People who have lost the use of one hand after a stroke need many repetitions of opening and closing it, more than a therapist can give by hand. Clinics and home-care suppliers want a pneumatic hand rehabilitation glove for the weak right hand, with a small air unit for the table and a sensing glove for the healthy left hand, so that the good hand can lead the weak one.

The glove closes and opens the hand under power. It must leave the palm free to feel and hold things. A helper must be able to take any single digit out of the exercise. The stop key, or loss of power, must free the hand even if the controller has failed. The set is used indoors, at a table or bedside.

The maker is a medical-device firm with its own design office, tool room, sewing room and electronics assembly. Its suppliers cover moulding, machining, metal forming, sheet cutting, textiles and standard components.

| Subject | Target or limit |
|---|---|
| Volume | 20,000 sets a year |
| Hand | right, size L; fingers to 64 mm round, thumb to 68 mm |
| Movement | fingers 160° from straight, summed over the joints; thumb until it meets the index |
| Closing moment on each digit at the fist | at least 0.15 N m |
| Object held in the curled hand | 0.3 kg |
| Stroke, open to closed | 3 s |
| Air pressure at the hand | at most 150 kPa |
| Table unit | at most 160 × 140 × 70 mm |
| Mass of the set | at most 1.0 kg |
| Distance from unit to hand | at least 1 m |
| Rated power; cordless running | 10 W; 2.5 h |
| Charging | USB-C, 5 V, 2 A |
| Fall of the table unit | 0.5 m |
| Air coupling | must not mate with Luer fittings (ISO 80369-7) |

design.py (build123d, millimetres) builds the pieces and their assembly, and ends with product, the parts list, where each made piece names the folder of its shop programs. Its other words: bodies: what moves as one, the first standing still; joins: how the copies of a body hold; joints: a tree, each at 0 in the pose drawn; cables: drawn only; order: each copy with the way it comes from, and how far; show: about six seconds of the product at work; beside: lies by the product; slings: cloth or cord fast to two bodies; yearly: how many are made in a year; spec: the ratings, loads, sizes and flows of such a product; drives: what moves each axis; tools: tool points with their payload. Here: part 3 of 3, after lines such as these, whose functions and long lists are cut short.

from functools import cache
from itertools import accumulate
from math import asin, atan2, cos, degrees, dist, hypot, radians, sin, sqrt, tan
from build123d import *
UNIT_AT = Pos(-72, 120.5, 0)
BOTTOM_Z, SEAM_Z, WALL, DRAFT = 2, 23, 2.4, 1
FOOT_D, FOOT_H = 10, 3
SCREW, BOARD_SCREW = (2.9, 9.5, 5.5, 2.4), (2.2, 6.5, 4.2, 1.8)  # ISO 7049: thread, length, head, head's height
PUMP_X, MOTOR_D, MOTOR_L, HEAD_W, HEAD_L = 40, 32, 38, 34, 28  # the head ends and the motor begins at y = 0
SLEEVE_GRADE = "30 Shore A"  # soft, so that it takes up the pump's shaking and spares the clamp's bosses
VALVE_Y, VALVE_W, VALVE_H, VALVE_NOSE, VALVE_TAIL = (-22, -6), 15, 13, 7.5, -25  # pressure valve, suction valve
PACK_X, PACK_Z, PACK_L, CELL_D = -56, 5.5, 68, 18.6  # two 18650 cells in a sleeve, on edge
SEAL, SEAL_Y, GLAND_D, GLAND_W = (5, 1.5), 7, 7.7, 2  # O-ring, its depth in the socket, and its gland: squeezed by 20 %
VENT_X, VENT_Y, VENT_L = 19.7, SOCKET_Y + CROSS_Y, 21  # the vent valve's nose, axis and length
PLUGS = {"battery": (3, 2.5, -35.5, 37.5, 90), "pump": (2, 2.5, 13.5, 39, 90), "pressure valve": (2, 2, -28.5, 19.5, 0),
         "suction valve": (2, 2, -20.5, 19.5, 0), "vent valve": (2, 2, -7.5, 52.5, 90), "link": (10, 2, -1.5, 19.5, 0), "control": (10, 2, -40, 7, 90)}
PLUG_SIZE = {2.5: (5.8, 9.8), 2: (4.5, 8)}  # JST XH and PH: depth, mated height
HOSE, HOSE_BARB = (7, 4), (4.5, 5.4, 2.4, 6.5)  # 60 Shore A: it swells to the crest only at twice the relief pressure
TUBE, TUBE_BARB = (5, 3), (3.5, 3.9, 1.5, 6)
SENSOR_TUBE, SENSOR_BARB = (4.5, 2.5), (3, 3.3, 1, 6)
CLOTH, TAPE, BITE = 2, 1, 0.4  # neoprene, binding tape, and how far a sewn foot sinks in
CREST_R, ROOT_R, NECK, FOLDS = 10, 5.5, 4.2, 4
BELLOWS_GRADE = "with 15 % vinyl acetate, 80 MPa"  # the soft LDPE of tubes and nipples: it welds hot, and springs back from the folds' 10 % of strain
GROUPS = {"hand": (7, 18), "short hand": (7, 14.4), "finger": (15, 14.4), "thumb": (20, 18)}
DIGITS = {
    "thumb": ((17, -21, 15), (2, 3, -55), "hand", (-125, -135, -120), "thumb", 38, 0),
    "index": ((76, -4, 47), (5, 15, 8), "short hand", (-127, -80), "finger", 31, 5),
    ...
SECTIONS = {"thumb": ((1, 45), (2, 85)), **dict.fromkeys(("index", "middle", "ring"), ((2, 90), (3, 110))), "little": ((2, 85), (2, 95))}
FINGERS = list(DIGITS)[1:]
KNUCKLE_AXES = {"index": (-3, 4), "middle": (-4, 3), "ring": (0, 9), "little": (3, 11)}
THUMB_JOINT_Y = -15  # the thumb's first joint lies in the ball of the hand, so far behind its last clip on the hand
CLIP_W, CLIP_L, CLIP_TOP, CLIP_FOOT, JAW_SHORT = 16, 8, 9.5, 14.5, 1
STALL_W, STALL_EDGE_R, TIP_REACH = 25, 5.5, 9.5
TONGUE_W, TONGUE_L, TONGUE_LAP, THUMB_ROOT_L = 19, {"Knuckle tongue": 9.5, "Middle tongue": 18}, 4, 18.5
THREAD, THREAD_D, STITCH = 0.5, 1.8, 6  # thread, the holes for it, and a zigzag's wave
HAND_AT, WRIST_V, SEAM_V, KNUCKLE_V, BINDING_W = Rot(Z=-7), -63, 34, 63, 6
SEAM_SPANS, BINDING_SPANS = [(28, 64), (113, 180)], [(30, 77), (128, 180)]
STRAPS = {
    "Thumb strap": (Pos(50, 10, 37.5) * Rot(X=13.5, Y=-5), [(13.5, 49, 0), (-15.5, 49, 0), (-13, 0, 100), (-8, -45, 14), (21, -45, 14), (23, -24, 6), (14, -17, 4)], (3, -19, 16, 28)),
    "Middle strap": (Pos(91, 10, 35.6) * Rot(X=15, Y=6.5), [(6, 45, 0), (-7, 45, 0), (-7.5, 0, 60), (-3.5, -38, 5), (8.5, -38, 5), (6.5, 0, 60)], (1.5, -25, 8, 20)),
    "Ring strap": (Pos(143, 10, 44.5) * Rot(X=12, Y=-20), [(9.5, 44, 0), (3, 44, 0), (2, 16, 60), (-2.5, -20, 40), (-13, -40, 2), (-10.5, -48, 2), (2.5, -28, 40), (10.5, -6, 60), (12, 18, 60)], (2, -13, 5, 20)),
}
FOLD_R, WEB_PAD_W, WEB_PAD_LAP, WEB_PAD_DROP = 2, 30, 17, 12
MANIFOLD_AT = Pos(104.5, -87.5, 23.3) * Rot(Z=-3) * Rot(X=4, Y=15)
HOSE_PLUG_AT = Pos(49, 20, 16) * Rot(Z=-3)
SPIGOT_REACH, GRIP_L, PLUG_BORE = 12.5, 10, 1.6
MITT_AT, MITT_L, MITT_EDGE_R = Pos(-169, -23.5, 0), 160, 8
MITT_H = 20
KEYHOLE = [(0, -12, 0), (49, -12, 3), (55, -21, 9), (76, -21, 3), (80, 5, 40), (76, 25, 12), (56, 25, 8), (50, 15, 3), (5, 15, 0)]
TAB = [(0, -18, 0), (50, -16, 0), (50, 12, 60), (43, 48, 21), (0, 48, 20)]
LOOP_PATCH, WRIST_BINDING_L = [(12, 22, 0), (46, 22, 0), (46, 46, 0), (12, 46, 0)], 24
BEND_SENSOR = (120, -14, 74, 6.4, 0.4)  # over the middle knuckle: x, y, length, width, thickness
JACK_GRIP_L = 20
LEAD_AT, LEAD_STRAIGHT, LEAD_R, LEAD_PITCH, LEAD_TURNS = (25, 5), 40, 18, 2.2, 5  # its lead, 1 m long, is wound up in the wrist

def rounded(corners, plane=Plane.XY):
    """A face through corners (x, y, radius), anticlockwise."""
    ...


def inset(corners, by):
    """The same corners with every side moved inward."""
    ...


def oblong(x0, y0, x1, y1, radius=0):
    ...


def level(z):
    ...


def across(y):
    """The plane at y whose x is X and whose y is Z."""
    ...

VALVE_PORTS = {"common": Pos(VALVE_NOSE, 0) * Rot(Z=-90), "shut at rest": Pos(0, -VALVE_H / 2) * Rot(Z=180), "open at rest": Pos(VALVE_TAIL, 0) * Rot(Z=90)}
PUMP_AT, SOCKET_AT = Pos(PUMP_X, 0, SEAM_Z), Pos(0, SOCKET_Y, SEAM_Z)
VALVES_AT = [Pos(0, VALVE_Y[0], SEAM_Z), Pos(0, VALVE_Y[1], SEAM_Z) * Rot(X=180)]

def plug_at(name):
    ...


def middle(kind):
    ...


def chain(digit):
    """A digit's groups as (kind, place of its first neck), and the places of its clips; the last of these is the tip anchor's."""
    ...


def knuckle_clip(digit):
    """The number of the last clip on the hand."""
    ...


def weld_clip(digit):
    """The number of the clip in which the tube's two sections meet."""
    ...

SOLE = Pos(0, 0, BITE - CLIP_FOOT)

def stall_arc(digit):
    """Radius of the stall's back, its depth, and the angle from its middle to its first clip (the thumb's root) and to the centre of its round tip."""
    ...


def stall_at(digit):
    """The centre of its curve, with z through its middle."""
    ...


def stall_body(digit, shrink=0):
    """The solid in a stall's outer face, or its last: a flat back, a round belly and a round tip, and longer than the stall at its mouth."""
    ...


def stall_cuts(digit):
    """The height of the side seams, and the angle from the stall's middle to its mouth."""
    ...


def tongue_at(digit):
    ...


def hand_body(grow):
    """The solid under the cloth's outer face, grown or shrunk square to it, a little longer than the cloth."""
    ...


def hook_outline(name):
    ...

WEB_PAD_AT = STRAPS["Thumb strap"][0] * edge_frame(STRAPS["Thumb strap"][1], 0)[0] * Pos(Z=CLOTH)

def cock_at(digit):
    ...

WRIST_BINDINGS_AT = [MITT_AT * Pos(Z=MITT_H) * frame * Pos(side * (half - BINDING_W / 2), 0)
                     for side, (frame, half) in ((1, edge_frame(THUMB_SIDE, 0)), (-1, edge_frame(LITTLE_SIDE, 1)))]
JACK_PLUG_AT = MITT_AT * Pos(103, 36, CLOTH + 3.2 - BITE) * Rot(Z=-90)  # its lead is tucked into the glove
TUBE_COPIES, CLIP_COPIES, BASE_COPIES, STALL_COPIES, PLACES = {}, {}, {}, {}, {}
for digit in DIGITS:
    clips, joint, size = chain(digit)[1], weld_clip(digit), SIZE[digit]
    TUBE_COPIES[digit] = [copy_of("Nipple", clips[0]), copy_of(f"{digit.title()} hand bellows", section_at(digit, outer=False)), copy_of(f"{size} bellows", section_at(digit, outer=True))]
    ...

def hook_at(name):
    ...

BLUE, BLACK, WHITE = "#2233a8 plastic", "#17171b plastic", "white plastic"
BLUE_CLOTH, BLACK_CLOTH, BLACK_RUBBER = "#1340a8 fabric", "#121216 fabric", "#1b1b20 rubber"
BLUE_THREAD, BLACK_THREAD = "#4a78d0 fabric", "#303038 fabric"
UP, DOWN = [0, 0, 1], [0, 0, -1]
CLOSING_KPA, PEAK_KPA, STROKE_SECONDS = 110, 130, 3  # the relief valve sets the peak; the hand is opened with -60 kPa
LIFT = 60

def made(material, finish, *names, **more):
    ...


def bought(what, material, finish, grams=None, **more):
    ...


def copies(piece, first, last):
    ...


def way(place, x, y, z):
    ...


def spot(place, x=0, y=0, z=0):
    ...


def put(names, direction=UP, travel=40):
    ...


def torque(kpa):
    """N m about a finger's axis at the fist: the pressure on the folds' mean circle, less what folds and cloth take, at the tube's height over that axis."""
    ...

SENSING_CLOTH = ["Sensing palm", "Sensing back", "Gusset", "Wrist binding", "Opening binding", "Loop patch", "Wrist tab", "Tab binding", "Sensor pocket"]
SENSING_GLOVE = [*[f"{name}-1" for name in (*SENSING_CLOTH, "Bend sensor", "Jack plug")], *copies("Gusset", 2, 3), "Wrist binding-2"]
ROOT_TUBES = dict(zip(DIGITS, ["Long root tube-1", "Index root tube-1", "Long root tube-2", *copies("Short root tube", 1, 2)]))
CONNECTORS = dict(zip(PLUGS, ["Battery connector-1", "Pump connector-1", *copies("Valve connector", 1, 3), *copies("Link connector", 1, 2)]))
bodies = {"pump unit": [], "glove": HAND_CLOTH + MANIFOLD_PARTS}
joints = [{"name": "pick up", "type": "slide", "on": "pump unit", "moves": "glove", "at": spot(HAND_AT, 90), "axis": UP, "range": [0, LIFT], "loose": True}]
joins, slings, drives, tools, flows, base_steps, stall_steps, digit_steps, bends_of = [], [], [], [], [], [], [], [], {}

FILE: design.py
for n, digit in enumerate(DIGITS, 1):
    groups, clips = chain(digit)
    (nipple, *tubes), holders, bases, (back, palm, *tongue) = TUBE_COPIES[digit], CLIP_COPIES[digit], BASE_COPIES[digit], STALL_COPIES[digit]
    kind, fixed, joint = DIGITS[digit][4], knuckle_clip(digit), weld_clip(digit)
    yaw, fall = KNUCKLE_AXES.get(digit, (0, 0))
    knuckle = Rot(Z=yaw) * Rot(Y=fall)
    root_tube, cock, handle, branch = ROOT_TUBES[digit], f"Stopcock body-{n}", f"Stopcock plug-{n}", f"{digit.title()} tube-1"
    links = ["glove", f"{digit} 1", f"{digit} 2"]
    bodies["glove"] += [nipple, *holders[:fixed + 1], *bases[:fixed + 1], *tongue, root_tube, cock, branch]
    bodies[links[1]] = [tubes[0], *holders[fixed + 1:joint + 1], *bases[fixed + 1:joint + 1], back, palm]
    bodies[links[2]] = [tubes[1], *holders[joint + 1:], *bases[joint + 1:]]
    bodies[f"{digit} handle"] = [handle]
    joints.append({"name": f"{digit} stopcock", "type": "hinge", "on": "glove", "moves": f"{digit} handle", "at": spot(cock_at(digit)), "axis": way(cock_at(digit), 0, 0, 1), "holds_by": [handle, cock]})
    bends_of[digit] = [f"{digit} bend {k + 1}" for k in range(len(tubes))]
    for k, (name, first, (count, total)) in enumerate(zip(bends_of[digit], (fixed, joint), SECTIONS[digit])):
        centre, rest = groups[first][1] * (Pos(0, THUMB_JOINT_Y) if name == "thumb bend 1" else middle(kind)), count * GROUPS[kind][0]
        # A section bends and lengthens all along, about the wearer's joints
        joints.append({"name": name, "type": "hinge", "on": links[k], "moves": links[k + 1], "at": spot(centre, 0, 0, -CREST_R), "axis": way(knuckle if digit in FINGERS else centre, -1, 0, 0),
                       "range": [-rest, total - rest], "flexes": tubes[k]})
        # One pump gives all sections the same pressure, so the bends of every open digit move together
        drives.append({"joint": name, "by": [holders[first], tubes[k]], "rated": torque(CLOSING_KPA), "peak": torque(PEAK_KPA), "speed": round(total / STROKE_SECONDS)})
    slings += [[panel, links[0], links[2]] for panel in (back, palm)] + [[piece, *links[:2]] for piece in tongue]
    joins += [[palm, back, "sew"], *[[piece, back, "sew"] for piece in tongue], [(tongue or [back])[0], "Glove back-1", "sew"], *[[base, back, "sew"] for base in bases[fixed + 1:]]]
    joins += [[base, "Cuff-1" if spot(HAND_AT.inverse() * place, 0, 0, -CLIP_FOOT)[1] < SEAM_V else "Glove back-1", "sew"] for base, place in zip(bases[:fixed + 1], clips)]
    # "glue": solvent cement, ABS to ABS. "weld": neck and socket lie in nests of their own shape, are melted on a hot tool, and are pushed home, 6 to 8 mm deep.
    # The tube is leak-tested in the nests before it is snapped into its clips, and it can be changed there
    joins += [[holder, base, "glue"] for holder, base in zip(holders, bases)] + [[nipple, tubes[0], "weld"], [*tubes, "weld"]]
    joins += [[nipple if i == 0 else tubes[i > joint], holder, "snap"] for i, holder in enumerate(holders)]
    joins += [[a, b, "press"] for a, b in ((root_tube, nipple), (root_tube, cock), (branch, cock), (branch, "Distributor-1"))]
    tools.append({"on": holders[-1], "at": spot(clips[-1], 0, 0, -CLIP_FOOT), "payload_kg": 0.06})  # a fifth of a 0.3 kg glass
    flows.append({"of": "air", "bar": PEAK_KPA / 100, "in": spot(HOSE_PLUG_AT, 0, SPIGOT_REACH - 1), "out": spot(clips[-1]), "open": {f"{digit} stopcock": 0}, "shut": {f"{digit} stopcock": 90}, "bore": 1.5})
    # The needle reaches every tack: bases and tongue go on the open panels, the stall is then closed and sewn on, and the tall clips come last
    sewn_on, backward = [put(base, way(place, 0, 0, 1), 10) for base, place in zip(bases, clips)], way(clips[0], 0, -1, 0)
    base_steps += sewn_on[:fixed + 1]
    stall_steps += [{"group": f"{digit} stall", "steps": [{"put": [back]}, *[put(piece, way(tongue_at(digit), 0, -1, 0), 20) for piece in tongue], *sewn_on[fixed + 1:], put(palm, way(stall_at(digit), 0, 0, -1), 20)]},
                    put(f"@{digit} stall", way(clips[fixed + 1], 0, 1, 1), 30)]
    digit_steps += [*[put(holder, way(place, 0, 0, 1), 20) for holder, place in zip(holders, clips)],
                    {"group": digit, "steps": [{"put": [tubes[0]]}, put(tubes[1], way(clips[joint], 0, 1, 0), 12), put(nipple, backward, 12)]},
                    {"put": [f"@{digit}"], "in_place": "threaded"}, put(root_tube, backward, 12), put([cock, handle], backward, 12)]

# "press": a soft tube stretched over a barb, or the sleeve over the motor
joins += [
    *[[foot, "Lower shell-1", "glue"] for foot in copies("Foot", 1, 4)], ["Panel-1", "Upper shell-1", "glue"], ["Light mask-1", "Control board-1", "glue"],
    ["Pad-1", "Valve retainer-1", "glue"], ["Pad-2", "Battery retainer-1", "glue"], ["Pad-3", "Vent valve-1", "glue"], ["Ferrule-1", "Hose-1", "crimp"],
    ["Seal bush-1", "Air socket-1", "glue"], ["Plug catch-1", "Air socket-1", "snap"],
    *[[part, "Control board-1", "solder"] for part in (*copies("Touch spring", 1, 5), CONNECTORS["control"])],
    *[[part, "Power board-1", "solder"] for part in (*list(CONNECTORS.values())[:-1], "Pressure sensor-1")],
    *[[a, b, "press"] for a, b in (
        ("Pump sleeve-1", "Pump-1"), ("Link tube-1", "Pump-1"), ("Link tube-2", "Pump-1"), ("Link tube-1", "Solenoid valve-1"), ("Link tube-2", "Solenoid valve-2"),
        ("Link tube-3", "Solenoid valve-1"), ("Link tube-3", "Air socket-1"), ("Suction tube-1", "Solenoid valve-2"), ("Suction tube-1", "Air socket-1"),
        ("Link tube-4", "Air socket-1"), ("Link tube-4", "Vent valve-1"), ("Link tube-5", "Air socket-1"), ("Link tube-5", "Relief valve-1"),
        ("Sensor tube-1", "Air socket-1"), ("Sensor tube-1", "Pressure sensor-1"), ("Hose-1", "Distributor-1"), ("Hose-1", "Hose plug-1"))],
    ["Distributor cap-1", "Distributor-1", "weld"], ["Label-1", "Manifold lid-1", "glue"],
    *[[f"{a}-1", f"{b}-1", "sew"] for a, b in (
        ("Glove back", "Cuff"), ("Cuff binding", "Cuff"), ("Wrist band", "Cuff"), ("Wrist band hook", "Wrist band"), ("Manifold base", "Cuff binding"), ("Web pad", "Thumb strap"),
        *[(name, "Wrist band") for name in STRAPS], *[(f"{name} hook", name) for name in STRAPS],
        ("Sensing back", "Sensing palm"), ("Opening binding", "Sensing back"), ("Loop patch", "Sensing back"),
        ("Wrist tab", "Opening binding"), ("Tab binding", "Wrist tab"), ("Sensor pocket", "Sensing back"))],
    *[[gusset, panel, "sew"] for gusset in copies("Gusset", 1, 3) for panel in ("Sensing back-1", "Sensing palm-1")], *[[binding, "Sensing back-1", "sew"] for binding in copies("Wrist binding", 1, 2)],
    ["Bend sensor-1", "Sensor pocket-1", "glue"], ["Jack plug-1", "Sensing palm-1", "rests"],
]

ALONG_HAND, ON_MANIFOLD = way(HAND_AT, 0, 1, 0), way(MANIFOLD_AT, 0, 0, 1)
# "threaded": a soft tube that is bent by hand and pushed on at both ends or into its clips, or a strap that is led through its web
# The jack plug is moulded on the bend sensor's lead, and is tucked into the glove after sewing
order = [
    *[{"group": name, "steps": [{"put": [f"{name}-1"]}, put(f"Pad-{k}", DOWN, 35)]} for k, name in enumerate(("Valve retainer", "Battery retainer"), 1)],
    {"group": "socket", "steps": [{"put": ["Air socket-1"]}, put("Plug seal-1", [0, -1, 0], 12), put("Seal bush-1", [0, -1, 0], 12), put("Plug catch-1", UP, 20),
                                  put("Link tube-5", UP, 12), put("Relief valve-1", UP, 12)]},
    {"put": ["Lower shell-1"]}, put("Battery-1"), put("@Battery retainer"), put(copies("Screw", 1, 2)),
    {"group": "air set", "steps": [
        {"put": ["Pump-1"]}, put("Pump sleeve-1", [0, 1, 0], 45), put(copies("Link tube", 1, 2), [-1, 0, 0], 12), put(copies("Solenoid valve", 1, 2), [-1, 0, 0], 12),
        put("Link tube-3", [0, -1, 0], 12), put("@socket", [0, -1, 0], 12), put("Suction tube-1", [-1, 0, 0], 12),
        put("Link tube-4", [1, 0, 0], 12), put("Vent valve-1", [1, 0, 0], 12), put("Pad-3", UP, 10)]},
    put("@air set"), put("Pump clamp-1"), put("@Valve retainer"), put(copies("Screw", 3, 8)),
    {"group": "power board", "steps": [{"put": ["Power board-1"]}, put([*list(CONNECTORS.values())[:-1], "Pressure sensor-1"], UP, 15)]},
    put("@power board"), put(copies("Small screw", 1, 4)), {"put": ["Sensor tube-1"], "in_place": "threaded"},
    {"group": "control board", "steps": [{"put": ["Control board-1"]}, put(copies("Touch spring", 1, 5), UP, 15), put(CONNECTORS["control"], DOWN, 15), put("Light mask-1", UP, 15)]},
    {"group": "top", "steps": [{"put": ["Upper shell-1"]}, put("@control board", DOWN), put(copies("Small screw", 5, 9), DOWN), put("Panel-1", UP, 15)]},
    put("@top"), put(copies("Screw", 9, 12), DOWN, 50), put(copies("Foot", 1, 4), DOWN, 10),
    {"group": "glove", "steps": [
        {"put": ["Cuff-1"]}, put("Glove back-1", ALONG_HAND), put("Cuff binding-1"), *base_steps, *stall_steps,
        {"group": "wrist band", "steps": [{"put": ["Wrist band-1"]}, put("Wrist band hook-1", UP, 10)]}, put("@wrist band", DOWN, 15),
        *[step for name in STRAPS for step in ({"put": [f"{name}-1"], "in_place": "threaded"}, put(f"{name} hook-1", way(STRAPS[name][0], 0, -1, 0), 30))],
        put("Web pad-1", way(WEB_PAD_AT, 0, 1, 0), 25), *digit_steps,
        {"group": "distributor", "steps": [{"put": ["Distributor-1"]}, put("Distributor cap-1", ON_MANIFOLD, 10)]},
        put("Manifold base-1", ON_MANIFOLD), put("@distributor", ON_MANIFOLD), *[{"put": [f"{digit.title()} tube-1"], "in_place": "threaded"} for digit in DIGITS],
        {"put": ["Hose-1"], "in_place": "wound"}, *[put(part, way(HOSE_PLUG_AT, 0, 1, 0), 25) for part in ("Ferrule-1", "Hose plug-1")],
        put("Manifold lid-1", ON_MANIFOLD), put(copies("Small screw", 10, 11), ON_MANIFOLD), put("Label-1", ON_MANIFOLD, 10)]},

    put("@glove", UP, 80),
    {"group": "sensing back", "steps": [{"put": ["Sensing back-1"]}, put("Bend sensor-1", DOWN, 15), put("Sensor pocket-1", DOWN, 15), put(copies("Gusset", 1, 3), DOWN, 20),
                                        put(copies("Wrist binding", 1, 2), UP, 25), *[put(f"{name}-1", UP, 15) for name in ("Opening binding", "Loop patch", "Wrist tab", "Tab binding")]]},
    put("Sensing palm-1"), put("Jack plug-1"), put("@sensing back"),
]


def lead(diameter, colour, *points):
    """A wire inside the unit through (x, y, z, direction)."""
    return {"d": diameter, "finish": f"{colour} plastic", "through": [["pump unit", spot(UNIT_AT, x, y, z), list(direction)] for x, y, z, direction in points]}


def pin(name, number):
    """Where a wire goes into a connector."""
    ways, pitch = PLUGS[name][:2]
    return (*spot(plug_at(name), (number - (ways + 1) / 2) * pitch, 0, PLUG_SIZE[pitch][1]), way(plug_at(name), 0, 0, -1))


def link_loop(number):
    """A wire of the link lead. Its loop lets the top be laid beside the base with both plugs in."""
    out, z = (number - (PLUGS["link"][0] + 1) / 2) * 1.1, 35.5
    return [(*pin("link", number)[:3], UP), (-4 + out, 10, z, (0, -1, 0)), (-4 + out, -22, z, (0, -1, 0)), (-14, -32 - out, z, (-1, 0, 0)), (-24, -32 - out, z, (-1, 0, 0)),
            (-34 - out, -22, z, (0, 1, 0)), (-34 - out, pin("control", number)[1] - 10, z, (0, 1, 0)), pin("control", number)]


def sensing_lead():
    """From the bend sensor round the glove's opening, through its turns, and out over them to the plug."""
    (x, y), half, z = LEAD_AT, LEAD_STRAIGHT / 2, CLOTH + 1.1
    points = [(BEND_SENSOR[0] - BEND_SENSOR[2] / 2, BEND_SENSOR[1], MITT_H - CLOTH - 0.5, (-1, -0.4, -0.4)), (72, -28, 10, (-1, -0.5, -0.5)), (50, -33, z, (-1, 0, 0))]
    for k in range(LEAD_TURNS):
        r = LEAD_R - k * LEAD_PITCH
        points += [(x, y - half - r, z, (-1, 0, 0)), (x - r, y - half, z, (0, 1, 0)), (x - r, y + half, z, (0, 1, 0)), (x, y + half + r, z, (1, 0, 0)),
                   (x + r, y + half, z, (0, -1, 0)), (x + r, y - half, z, (0, -1, 0))]
    tail = spot(MITT_AT.inverse() * JACK_PLUG_AT, 0, -JACK_GRIP_L)
    return [*points[:-3], (x, points[-3][1], z + LEAD_PITCH, (1, 0, 0)), (x + LEAD_R, tail[1], z + LEAD_PITCH, (1, 0, 0)), (*tail, (1, 0, 0))]


def cord(diameter, finish, points):
    """A thread through (body, point)."""
    ways = [(points[min(k + 1, len(points) - 1)][1] - points[max(k - 1, 0)][1]).normalized() for k in range(len(points))]
    return {"d": diameter, "finish": finish, "through": [[body, spot(Pos(point)), spot(Pos(heading))] for (body, point), heading in zip(points, ways)]}


def stitches(body, finish, *rails):
    """A line of stitches along one rail, or a zigzag between two."""
    count = round(2 * rails[0].length / STITCH)
    return cord(THREAD, finish, [(body, rails[k % len(rails)] @ (k / count)) for k in range(count + 1)])


def rail(place, corners, z):
    """Along an outline on a face at that height, but for its closing side."""
    edges = rounded(corners, level(z + THREAD / 2)).edges()
    closing = edges.sort_by_distance(((corners[0][0] + corners[-1][0]) / 2, (corners[0][1] + corners[-1][1]) / 2, z))[0]
    return place * Wire([edge for edge in edges if edge != closing])


def rail_over_hand(v, span, over=0):
    section = hand_body(over + THREAD / 2) & rounded(oblong(span[0], CLOTH, span[1], 80), across(v))
    return HAND_AT * section.edges().filter_by(GeomType.LINE, reverse=True)[0]


def stall_seams(digit):
    """The overlock along both sides of a stall, in one length for each link; at the tip it runs under the anchor's base."""
    (seam, _), (radius, _, half) = stall_cuts(digit), stall_arc(digit)
    end, joint = radius * sin(radians(half)), spot(stall_at(digit).inverse() * chain(digit)[1][weld_clip(digit)] * SOLE)[1] + CLIP_L
    for link, y0, y1 in ((1, -end, joint), (2, joint, end)):
        sides = [(stall_body(digit, -THREAD / 2) & rounded(oblong(-STALL_W, y0, STALL_W, y1), level(seam + z))).edges() for z in (-1, 1)]
        for side in (-1, 1):
            rails = [Wire(edges.filter_by(lambda edge: side * edge.center().X > 1)) for edges in sides]
            yield stitches(f"{digit} {link}", BLUE_THREAD, *[stall_at(digit) * Spline(sorted(rail.positions([k / 8 for k in range(9)]), key=lambda point: point.Y)) for rail in rails])


seams = [
    *[seam for digit in DIGITS for seam in stall_seams(digit)],
    *[stitches("glove", BLUE_THREAD, hook_at(name) * rounded(hook_outline(name), level(TAPE + CLOTH + THREAD / 2)).wire()) for name in STRAPS],
    stitches("glove", BLUE_THREAD, *[WEB_PAD_AT * Edge.make_line((x, 1 - WEB_PAD_LAP, CLOTH + THREAD / 2), (x, 0, CLOTH + THREAD / 2)) for x in (-1, 1)]),
    *[stitches("glove", BLUE_THREAD, *[rail_over_hand(SEAM_V + v, span) for v in (-1, 1)]) for span in SEAM_SPANS],
    *[stitches("glove", BLACK_THREAD, *[rail_over_hand(WRIST_V + BINDING_W / 2 + v, span, TAPE) for v in (-1, 1)]) for span in BINDING_SPANS],
    *[stitches("pump unit", BLACK_THREAD, place * Edge.make_line((0, -WRIST_BINDING_L, TAPE + THREAD / 2), (0, 0, TAPE + THREAD / 2))) for place in WRIST_BINDINGS_AT],
    stitches("pump unit", BLACK_THREAD, rail(MITT_AT, inset(LOOP_PATCH, 1), MITT_H + TAPE).trim(0.52, 0.7)),
    stitches("pump unit", BLACK_THREAD, rail(MITT_AT, inset(KEYHOLE, 1.5 - BINDING_W), MITT_H + TAPE).trim(0.22, 0.77)),
    stitches("pump unit", BLACK_THREAD, rail(MITT_AT, inset([*TAB[1:], TAB[0]], BINDING_W - 1.5), MITT_H + 2 * TAPE + CLOTH)),
]

# Rails: USB-C 5 V 2 A feeds the step-up charger, which feeds the pack (7.4 V 2.2 Ah, protected, with thermistor) through its three-way lead.
# 7.4 V, 2.4 A, switched by Q4: pump (0.9 A, 2 A at the start) on Q1, both reversing valves (0.15 A each, held at 70 % of their voltage once switched) on Q2, vent valve (0.05 A) on Q3, each through its own lead.
# 5 V, 0.1 A from the regulator: pressure sensor, bend sensor (through the jack) and, over the link lead, the control board.
# Stop: the start and pause key has a toggle chip of its own, which switches Q4 over the link lead, whatever the controller does.
# With no current (stop, power off, flat pack) the vent valve is open, and frees the hand from pressure and from suction.
cables = [
    *[lead(d, colour, (PACK_X + 2 * k - 2, PACK_L / 2, PACK_Z + 1.6 * CELL_D, (0, 1, 0)), (PACK_X + 5 + k, 39 + 0.5 * k, 40 + 1.6 * k, (1, 0, 0.6)),
           (-41, pin("battery", k + 1)[1], 41 + 1.6 * k, (1, 0, -0.3)), pin("battery", k + 1)) for k, (d, colour) in enumerate(((1.4, "red"), (1.4, "black"), (1, "yellow")))],
    *[lead(1.4, colour, (PUMP_X - 9, MOTOR_L + 3.5, SEAM_Z + z, (0, 1, 0)), (25, 46 + k, SEAM_Z + z + 6, (-0.6, 0, 1)), (18, pin("pump", k + 1)[1] + 2, 39 + 2 * k, (-1, -0.4, 0)), pin("pump", k + 1))
      for k, (z, colour) in enumerate(((7, "red"), (-7, "black")))],
    *[lead(1, colour, (VALVE_TAIL + 1, y + 4 * k - 2, SEAM_Z + VALVE_H / 2, UP), (pin(name, k + 1)[0], 5, z, (0, 1, 0)), pin(name, k + 1))
      for name, y, z in (("pressure valve", VALVE_Y[0], 41), ("suction valve", VALVE_Y[1], 36)) for k, colour in enumerate(("red", "black"))],
    *[lead(1, colour, (VENT_X + 4 + 2 * k, VENT_Y + VALVE_W / 2, SEAM_Z + VALVE_H / 2 - 0.6, (0, 1, 0.4)), (12 + 1.2 * k, -24, 37, (-0.3, 1, 0)), (6 + 1.2 * k, 42, 37, (0, 1, 0)),
           (-1, pin("vent valve", k + 1)[1], 37, (-1, 0, 0)), pin("vent valve", k + 1)) for k, colour in enumerate(("red", "black"))],
    *[lead(1, colour, *link_loop(k)) for k, colour in enumerate(("red", "black", *["white"] * 8), 1)],
    {"d": 2, "finish": BLACK_RUBBER, "through": [["pump unit", spot(MITT_AT, x, y, z), list(direction)] for x, y, z, direction in sensing_lead()]},
    *seams,
]


def curl(share, digits=DIGITS):
    """Every bend at that share of its range, from straight (0) to the fist (1)."""
    spans = {joint["name"]: joint.get("range") for joint in joints}
    return {name: round(spans[name][0] + share * (spans[name][1] - spans[name][0]), 1) for digit in digits for name in bends_of[digit]}


product = {
    "name": "Pneumatic hand rehabilitation glove",
    "yearly": 20000,
    "pieces": {
        **made("ABS", BLUE, "Lower shell", "Upper shell"),
        **made("acrylic", "#2b2a33 plastic", "Panel"),
        **made("ABS", BLACK, "Light mask", "Pump clamp", "Valve retainer", "Battery retainer", "Air socket", "Seal bush",
               "Clip base", "End base", "Root clip", "Clip", "Joint clip", "Finger tip anchor", "Manifold base", "Manifold lid", "Distributor", "Distributor cap"),
        **made("FR4", "green", "Control board", "Power board"),
        **made("silicone", "#b9b9b4 rubber", "Pump sleeve", grade=SLEEVE_GRADE),
        **made("foam", BLACK_RUBBER, "Pad"),
        **made("LDPE", BLACK, *[name for name in PLACES if name.endswith("bellows")], "Nipple", flexible=True, grade=BELLOWS_GRADE),
        **made("stainless spring steel 301", "stainless steel", "Plug catch", flexible=True),
        **made("acetal (POM)", WHITE, "Hose plug"),
        **made("PC", "#2a2b2f plastic", "Label"),
        # The cloth is neoprene foam faced with jersey or loop pile
        **made("fabric", BLUE_CLOTH, "Glove back", *STRAPS, "Web pad", *TONGUE_L, *[name for name in PLACES if "stall" in name]),
        **made("fabric", BLACK_CLOTH, "Cuff", "Cuff binding", "Wrist band", *[f"{name} hook" for name in (*STRAPS, "Wrist band")], *SENSING_CLOTH),
        "Pump": bought("diaphragm air pump with brushed DC motor, 7.4 V 7 W, 8 L/min, +160 and -75 kPa at most, with suppressor capacitor", "steel C45", "zinc steel", 165),
        "Solenoid valve": bought("miniature solenoid air valve 3/2, 7.4 V 1.1 W", "steel C45", "zinc steel", 16),
        "Vent valve": bought("miniature solenoid air valve 2/2, normally open, 7.4 V 0.4 W", "steel C45", "zinc steel", 11),
        "Relief valve": bought(f"miniature air relief valve, {PEAK_KPA} kPa, barb for 3 mm tube", "PP", WHITE, 1),
        "Battery": bought("lithium-ion battery pack 2 x 18650, 7.4 V 2.2 Ah, with protection board and thermistor", "PVC", "#2f7fd0 plastic", 95),
        "Pressure sensor": bought("pressure sensor XGZP6859D, -100 to 200 kPa", "PPS-GF40", BLACK, 0.5),
        "Touch spring": bought("capacitive touch key spring 9 x 10 free, tinned", "phosphor bronze", "tin", 0.2),
        "Battery connector": bought("JST XH 3-way header and plug, 3 A", "PA6", WHITE, 0.6),
        "Pump connector": bought("JST XH 2-way header and plug, 3 A", "PA6", WHITE, 0.5),
        "Valve connector": bought("JST PH 2-way header and plug, 2 A", "PA6", WHITE, 0.3),
        "Link connector": bought("JST PH 10-way header and plug, 2 A", "PA6", WHITE, 1),
        **{name: bought("silicone tube 3 x 5, 60 Shore A, cut to length", "silicone", "#e4e4de rubber", tube=TUBE[0]) for name in ("Link tube", "Suction tube")},
        "Sensor tube": bought("silicone tube 2.5 x 4.5, 60 Shore A, cut to length", "silicone", "#e4e4de rubber", tube=SENSOR_TUBE[0]),
        **{name: bought("silicone hose 4 x 7, 60 Shore A, black, cut to length", "silicone", BLACK_RUBBER, tube=HOSE[0])
           for name in ("Hose", "Long root tube", "Index root tube", "Short root tube", *[f"{digit.title()} tube" for digit in DIGITS])},
        "Stopcock body": bought("venting stopcock valve, outlet open to the room when shut, 5.4 mm barbs for 4 mm hose", "acetal (POM)", WHITE, 1.6),
        "Stopcock plug": bought("venting stopcock valve, outlet open to the room when shut, 5.4 mm barbs for 4 mm hose", "acetal (POM)", WHITE, 2),
        "Bend sensor": bought("resistive bend sensor 2.2 in, 25 to 100 kOhm, sleeved, with lead", "PET", BLACK, 0.5),
        "Jack plug": bought("jack plug 3.5 mm, moulded on its lead", "PVC", BLACK, 2),
        "Ferrule": bought("crimp ferrule for 7 mm hose", "aluminium 1050-H14", "aluminium", 0.1),
        "Plug seal": {"bought": f"ORING {SEAL[0]}x{SEAL[1]}"},
        "Screw": {"bought": f"TAPPING {SCREW[0]}x{SCREW[1]}"},
        "Small screw": {"bought": f"TAPPING {BOARD_SCREW[0]}x{BOARD_SCREW[1]}"},
        "Foot": {"bought": f"FOOT {FOOT_D}x{FOOT_H}"},
    },
    "bodies": bodies,
    "joins": joins,
    "joints": joints,
    "slings": slings,
    "drives": drives,
    "tools": tools,
    "beside": SENSING_GLOVE,
    "cables": cables,
    "order": order,
    "show": [
        {"move": {"pick up": LIFT}, "seconds": 0.5},
        {"move": curl(0.1), "seconds": 0.9},
        {"move": curl(0.85, FINGERS) | curl(0.72, ["thumb"]), "seconds": 2.3},
        {"move": curl(0.1), "seconds": 2.3},
        {"move": {f"{digit} stopcock": 90 for digit in FINGERS[1:]}, "seconds": 0.4},
        {"move": curl(0.55, digits=("thumb", "index")), "seconds": 1.4},
    ],
    "spec": {
        "grams": 860,
        "volts": 7.4, "watts": 10, "run_hours": 2.5,  # 16.3 Wh at a mean 6.4 W: the pump rests for 3 s of each 8 s cycle
        "loads": [{"in": copy, "bar": PEAK_KPA / 100} for copy in ("Air socket-1", "Distributor-1", "Hose plug-1")],
        "flows": flows + [{"of": "air", "bar": PEAK_KPA / 100, "in": spot(UNIT_AT * VALVES_AT[0] * VALVE_PORTS["shut at rest"], 0, 2), "out": spot(UNIT_AT * SOCKET_AT, 0, 1), "bore": 1.5}],
    },
}
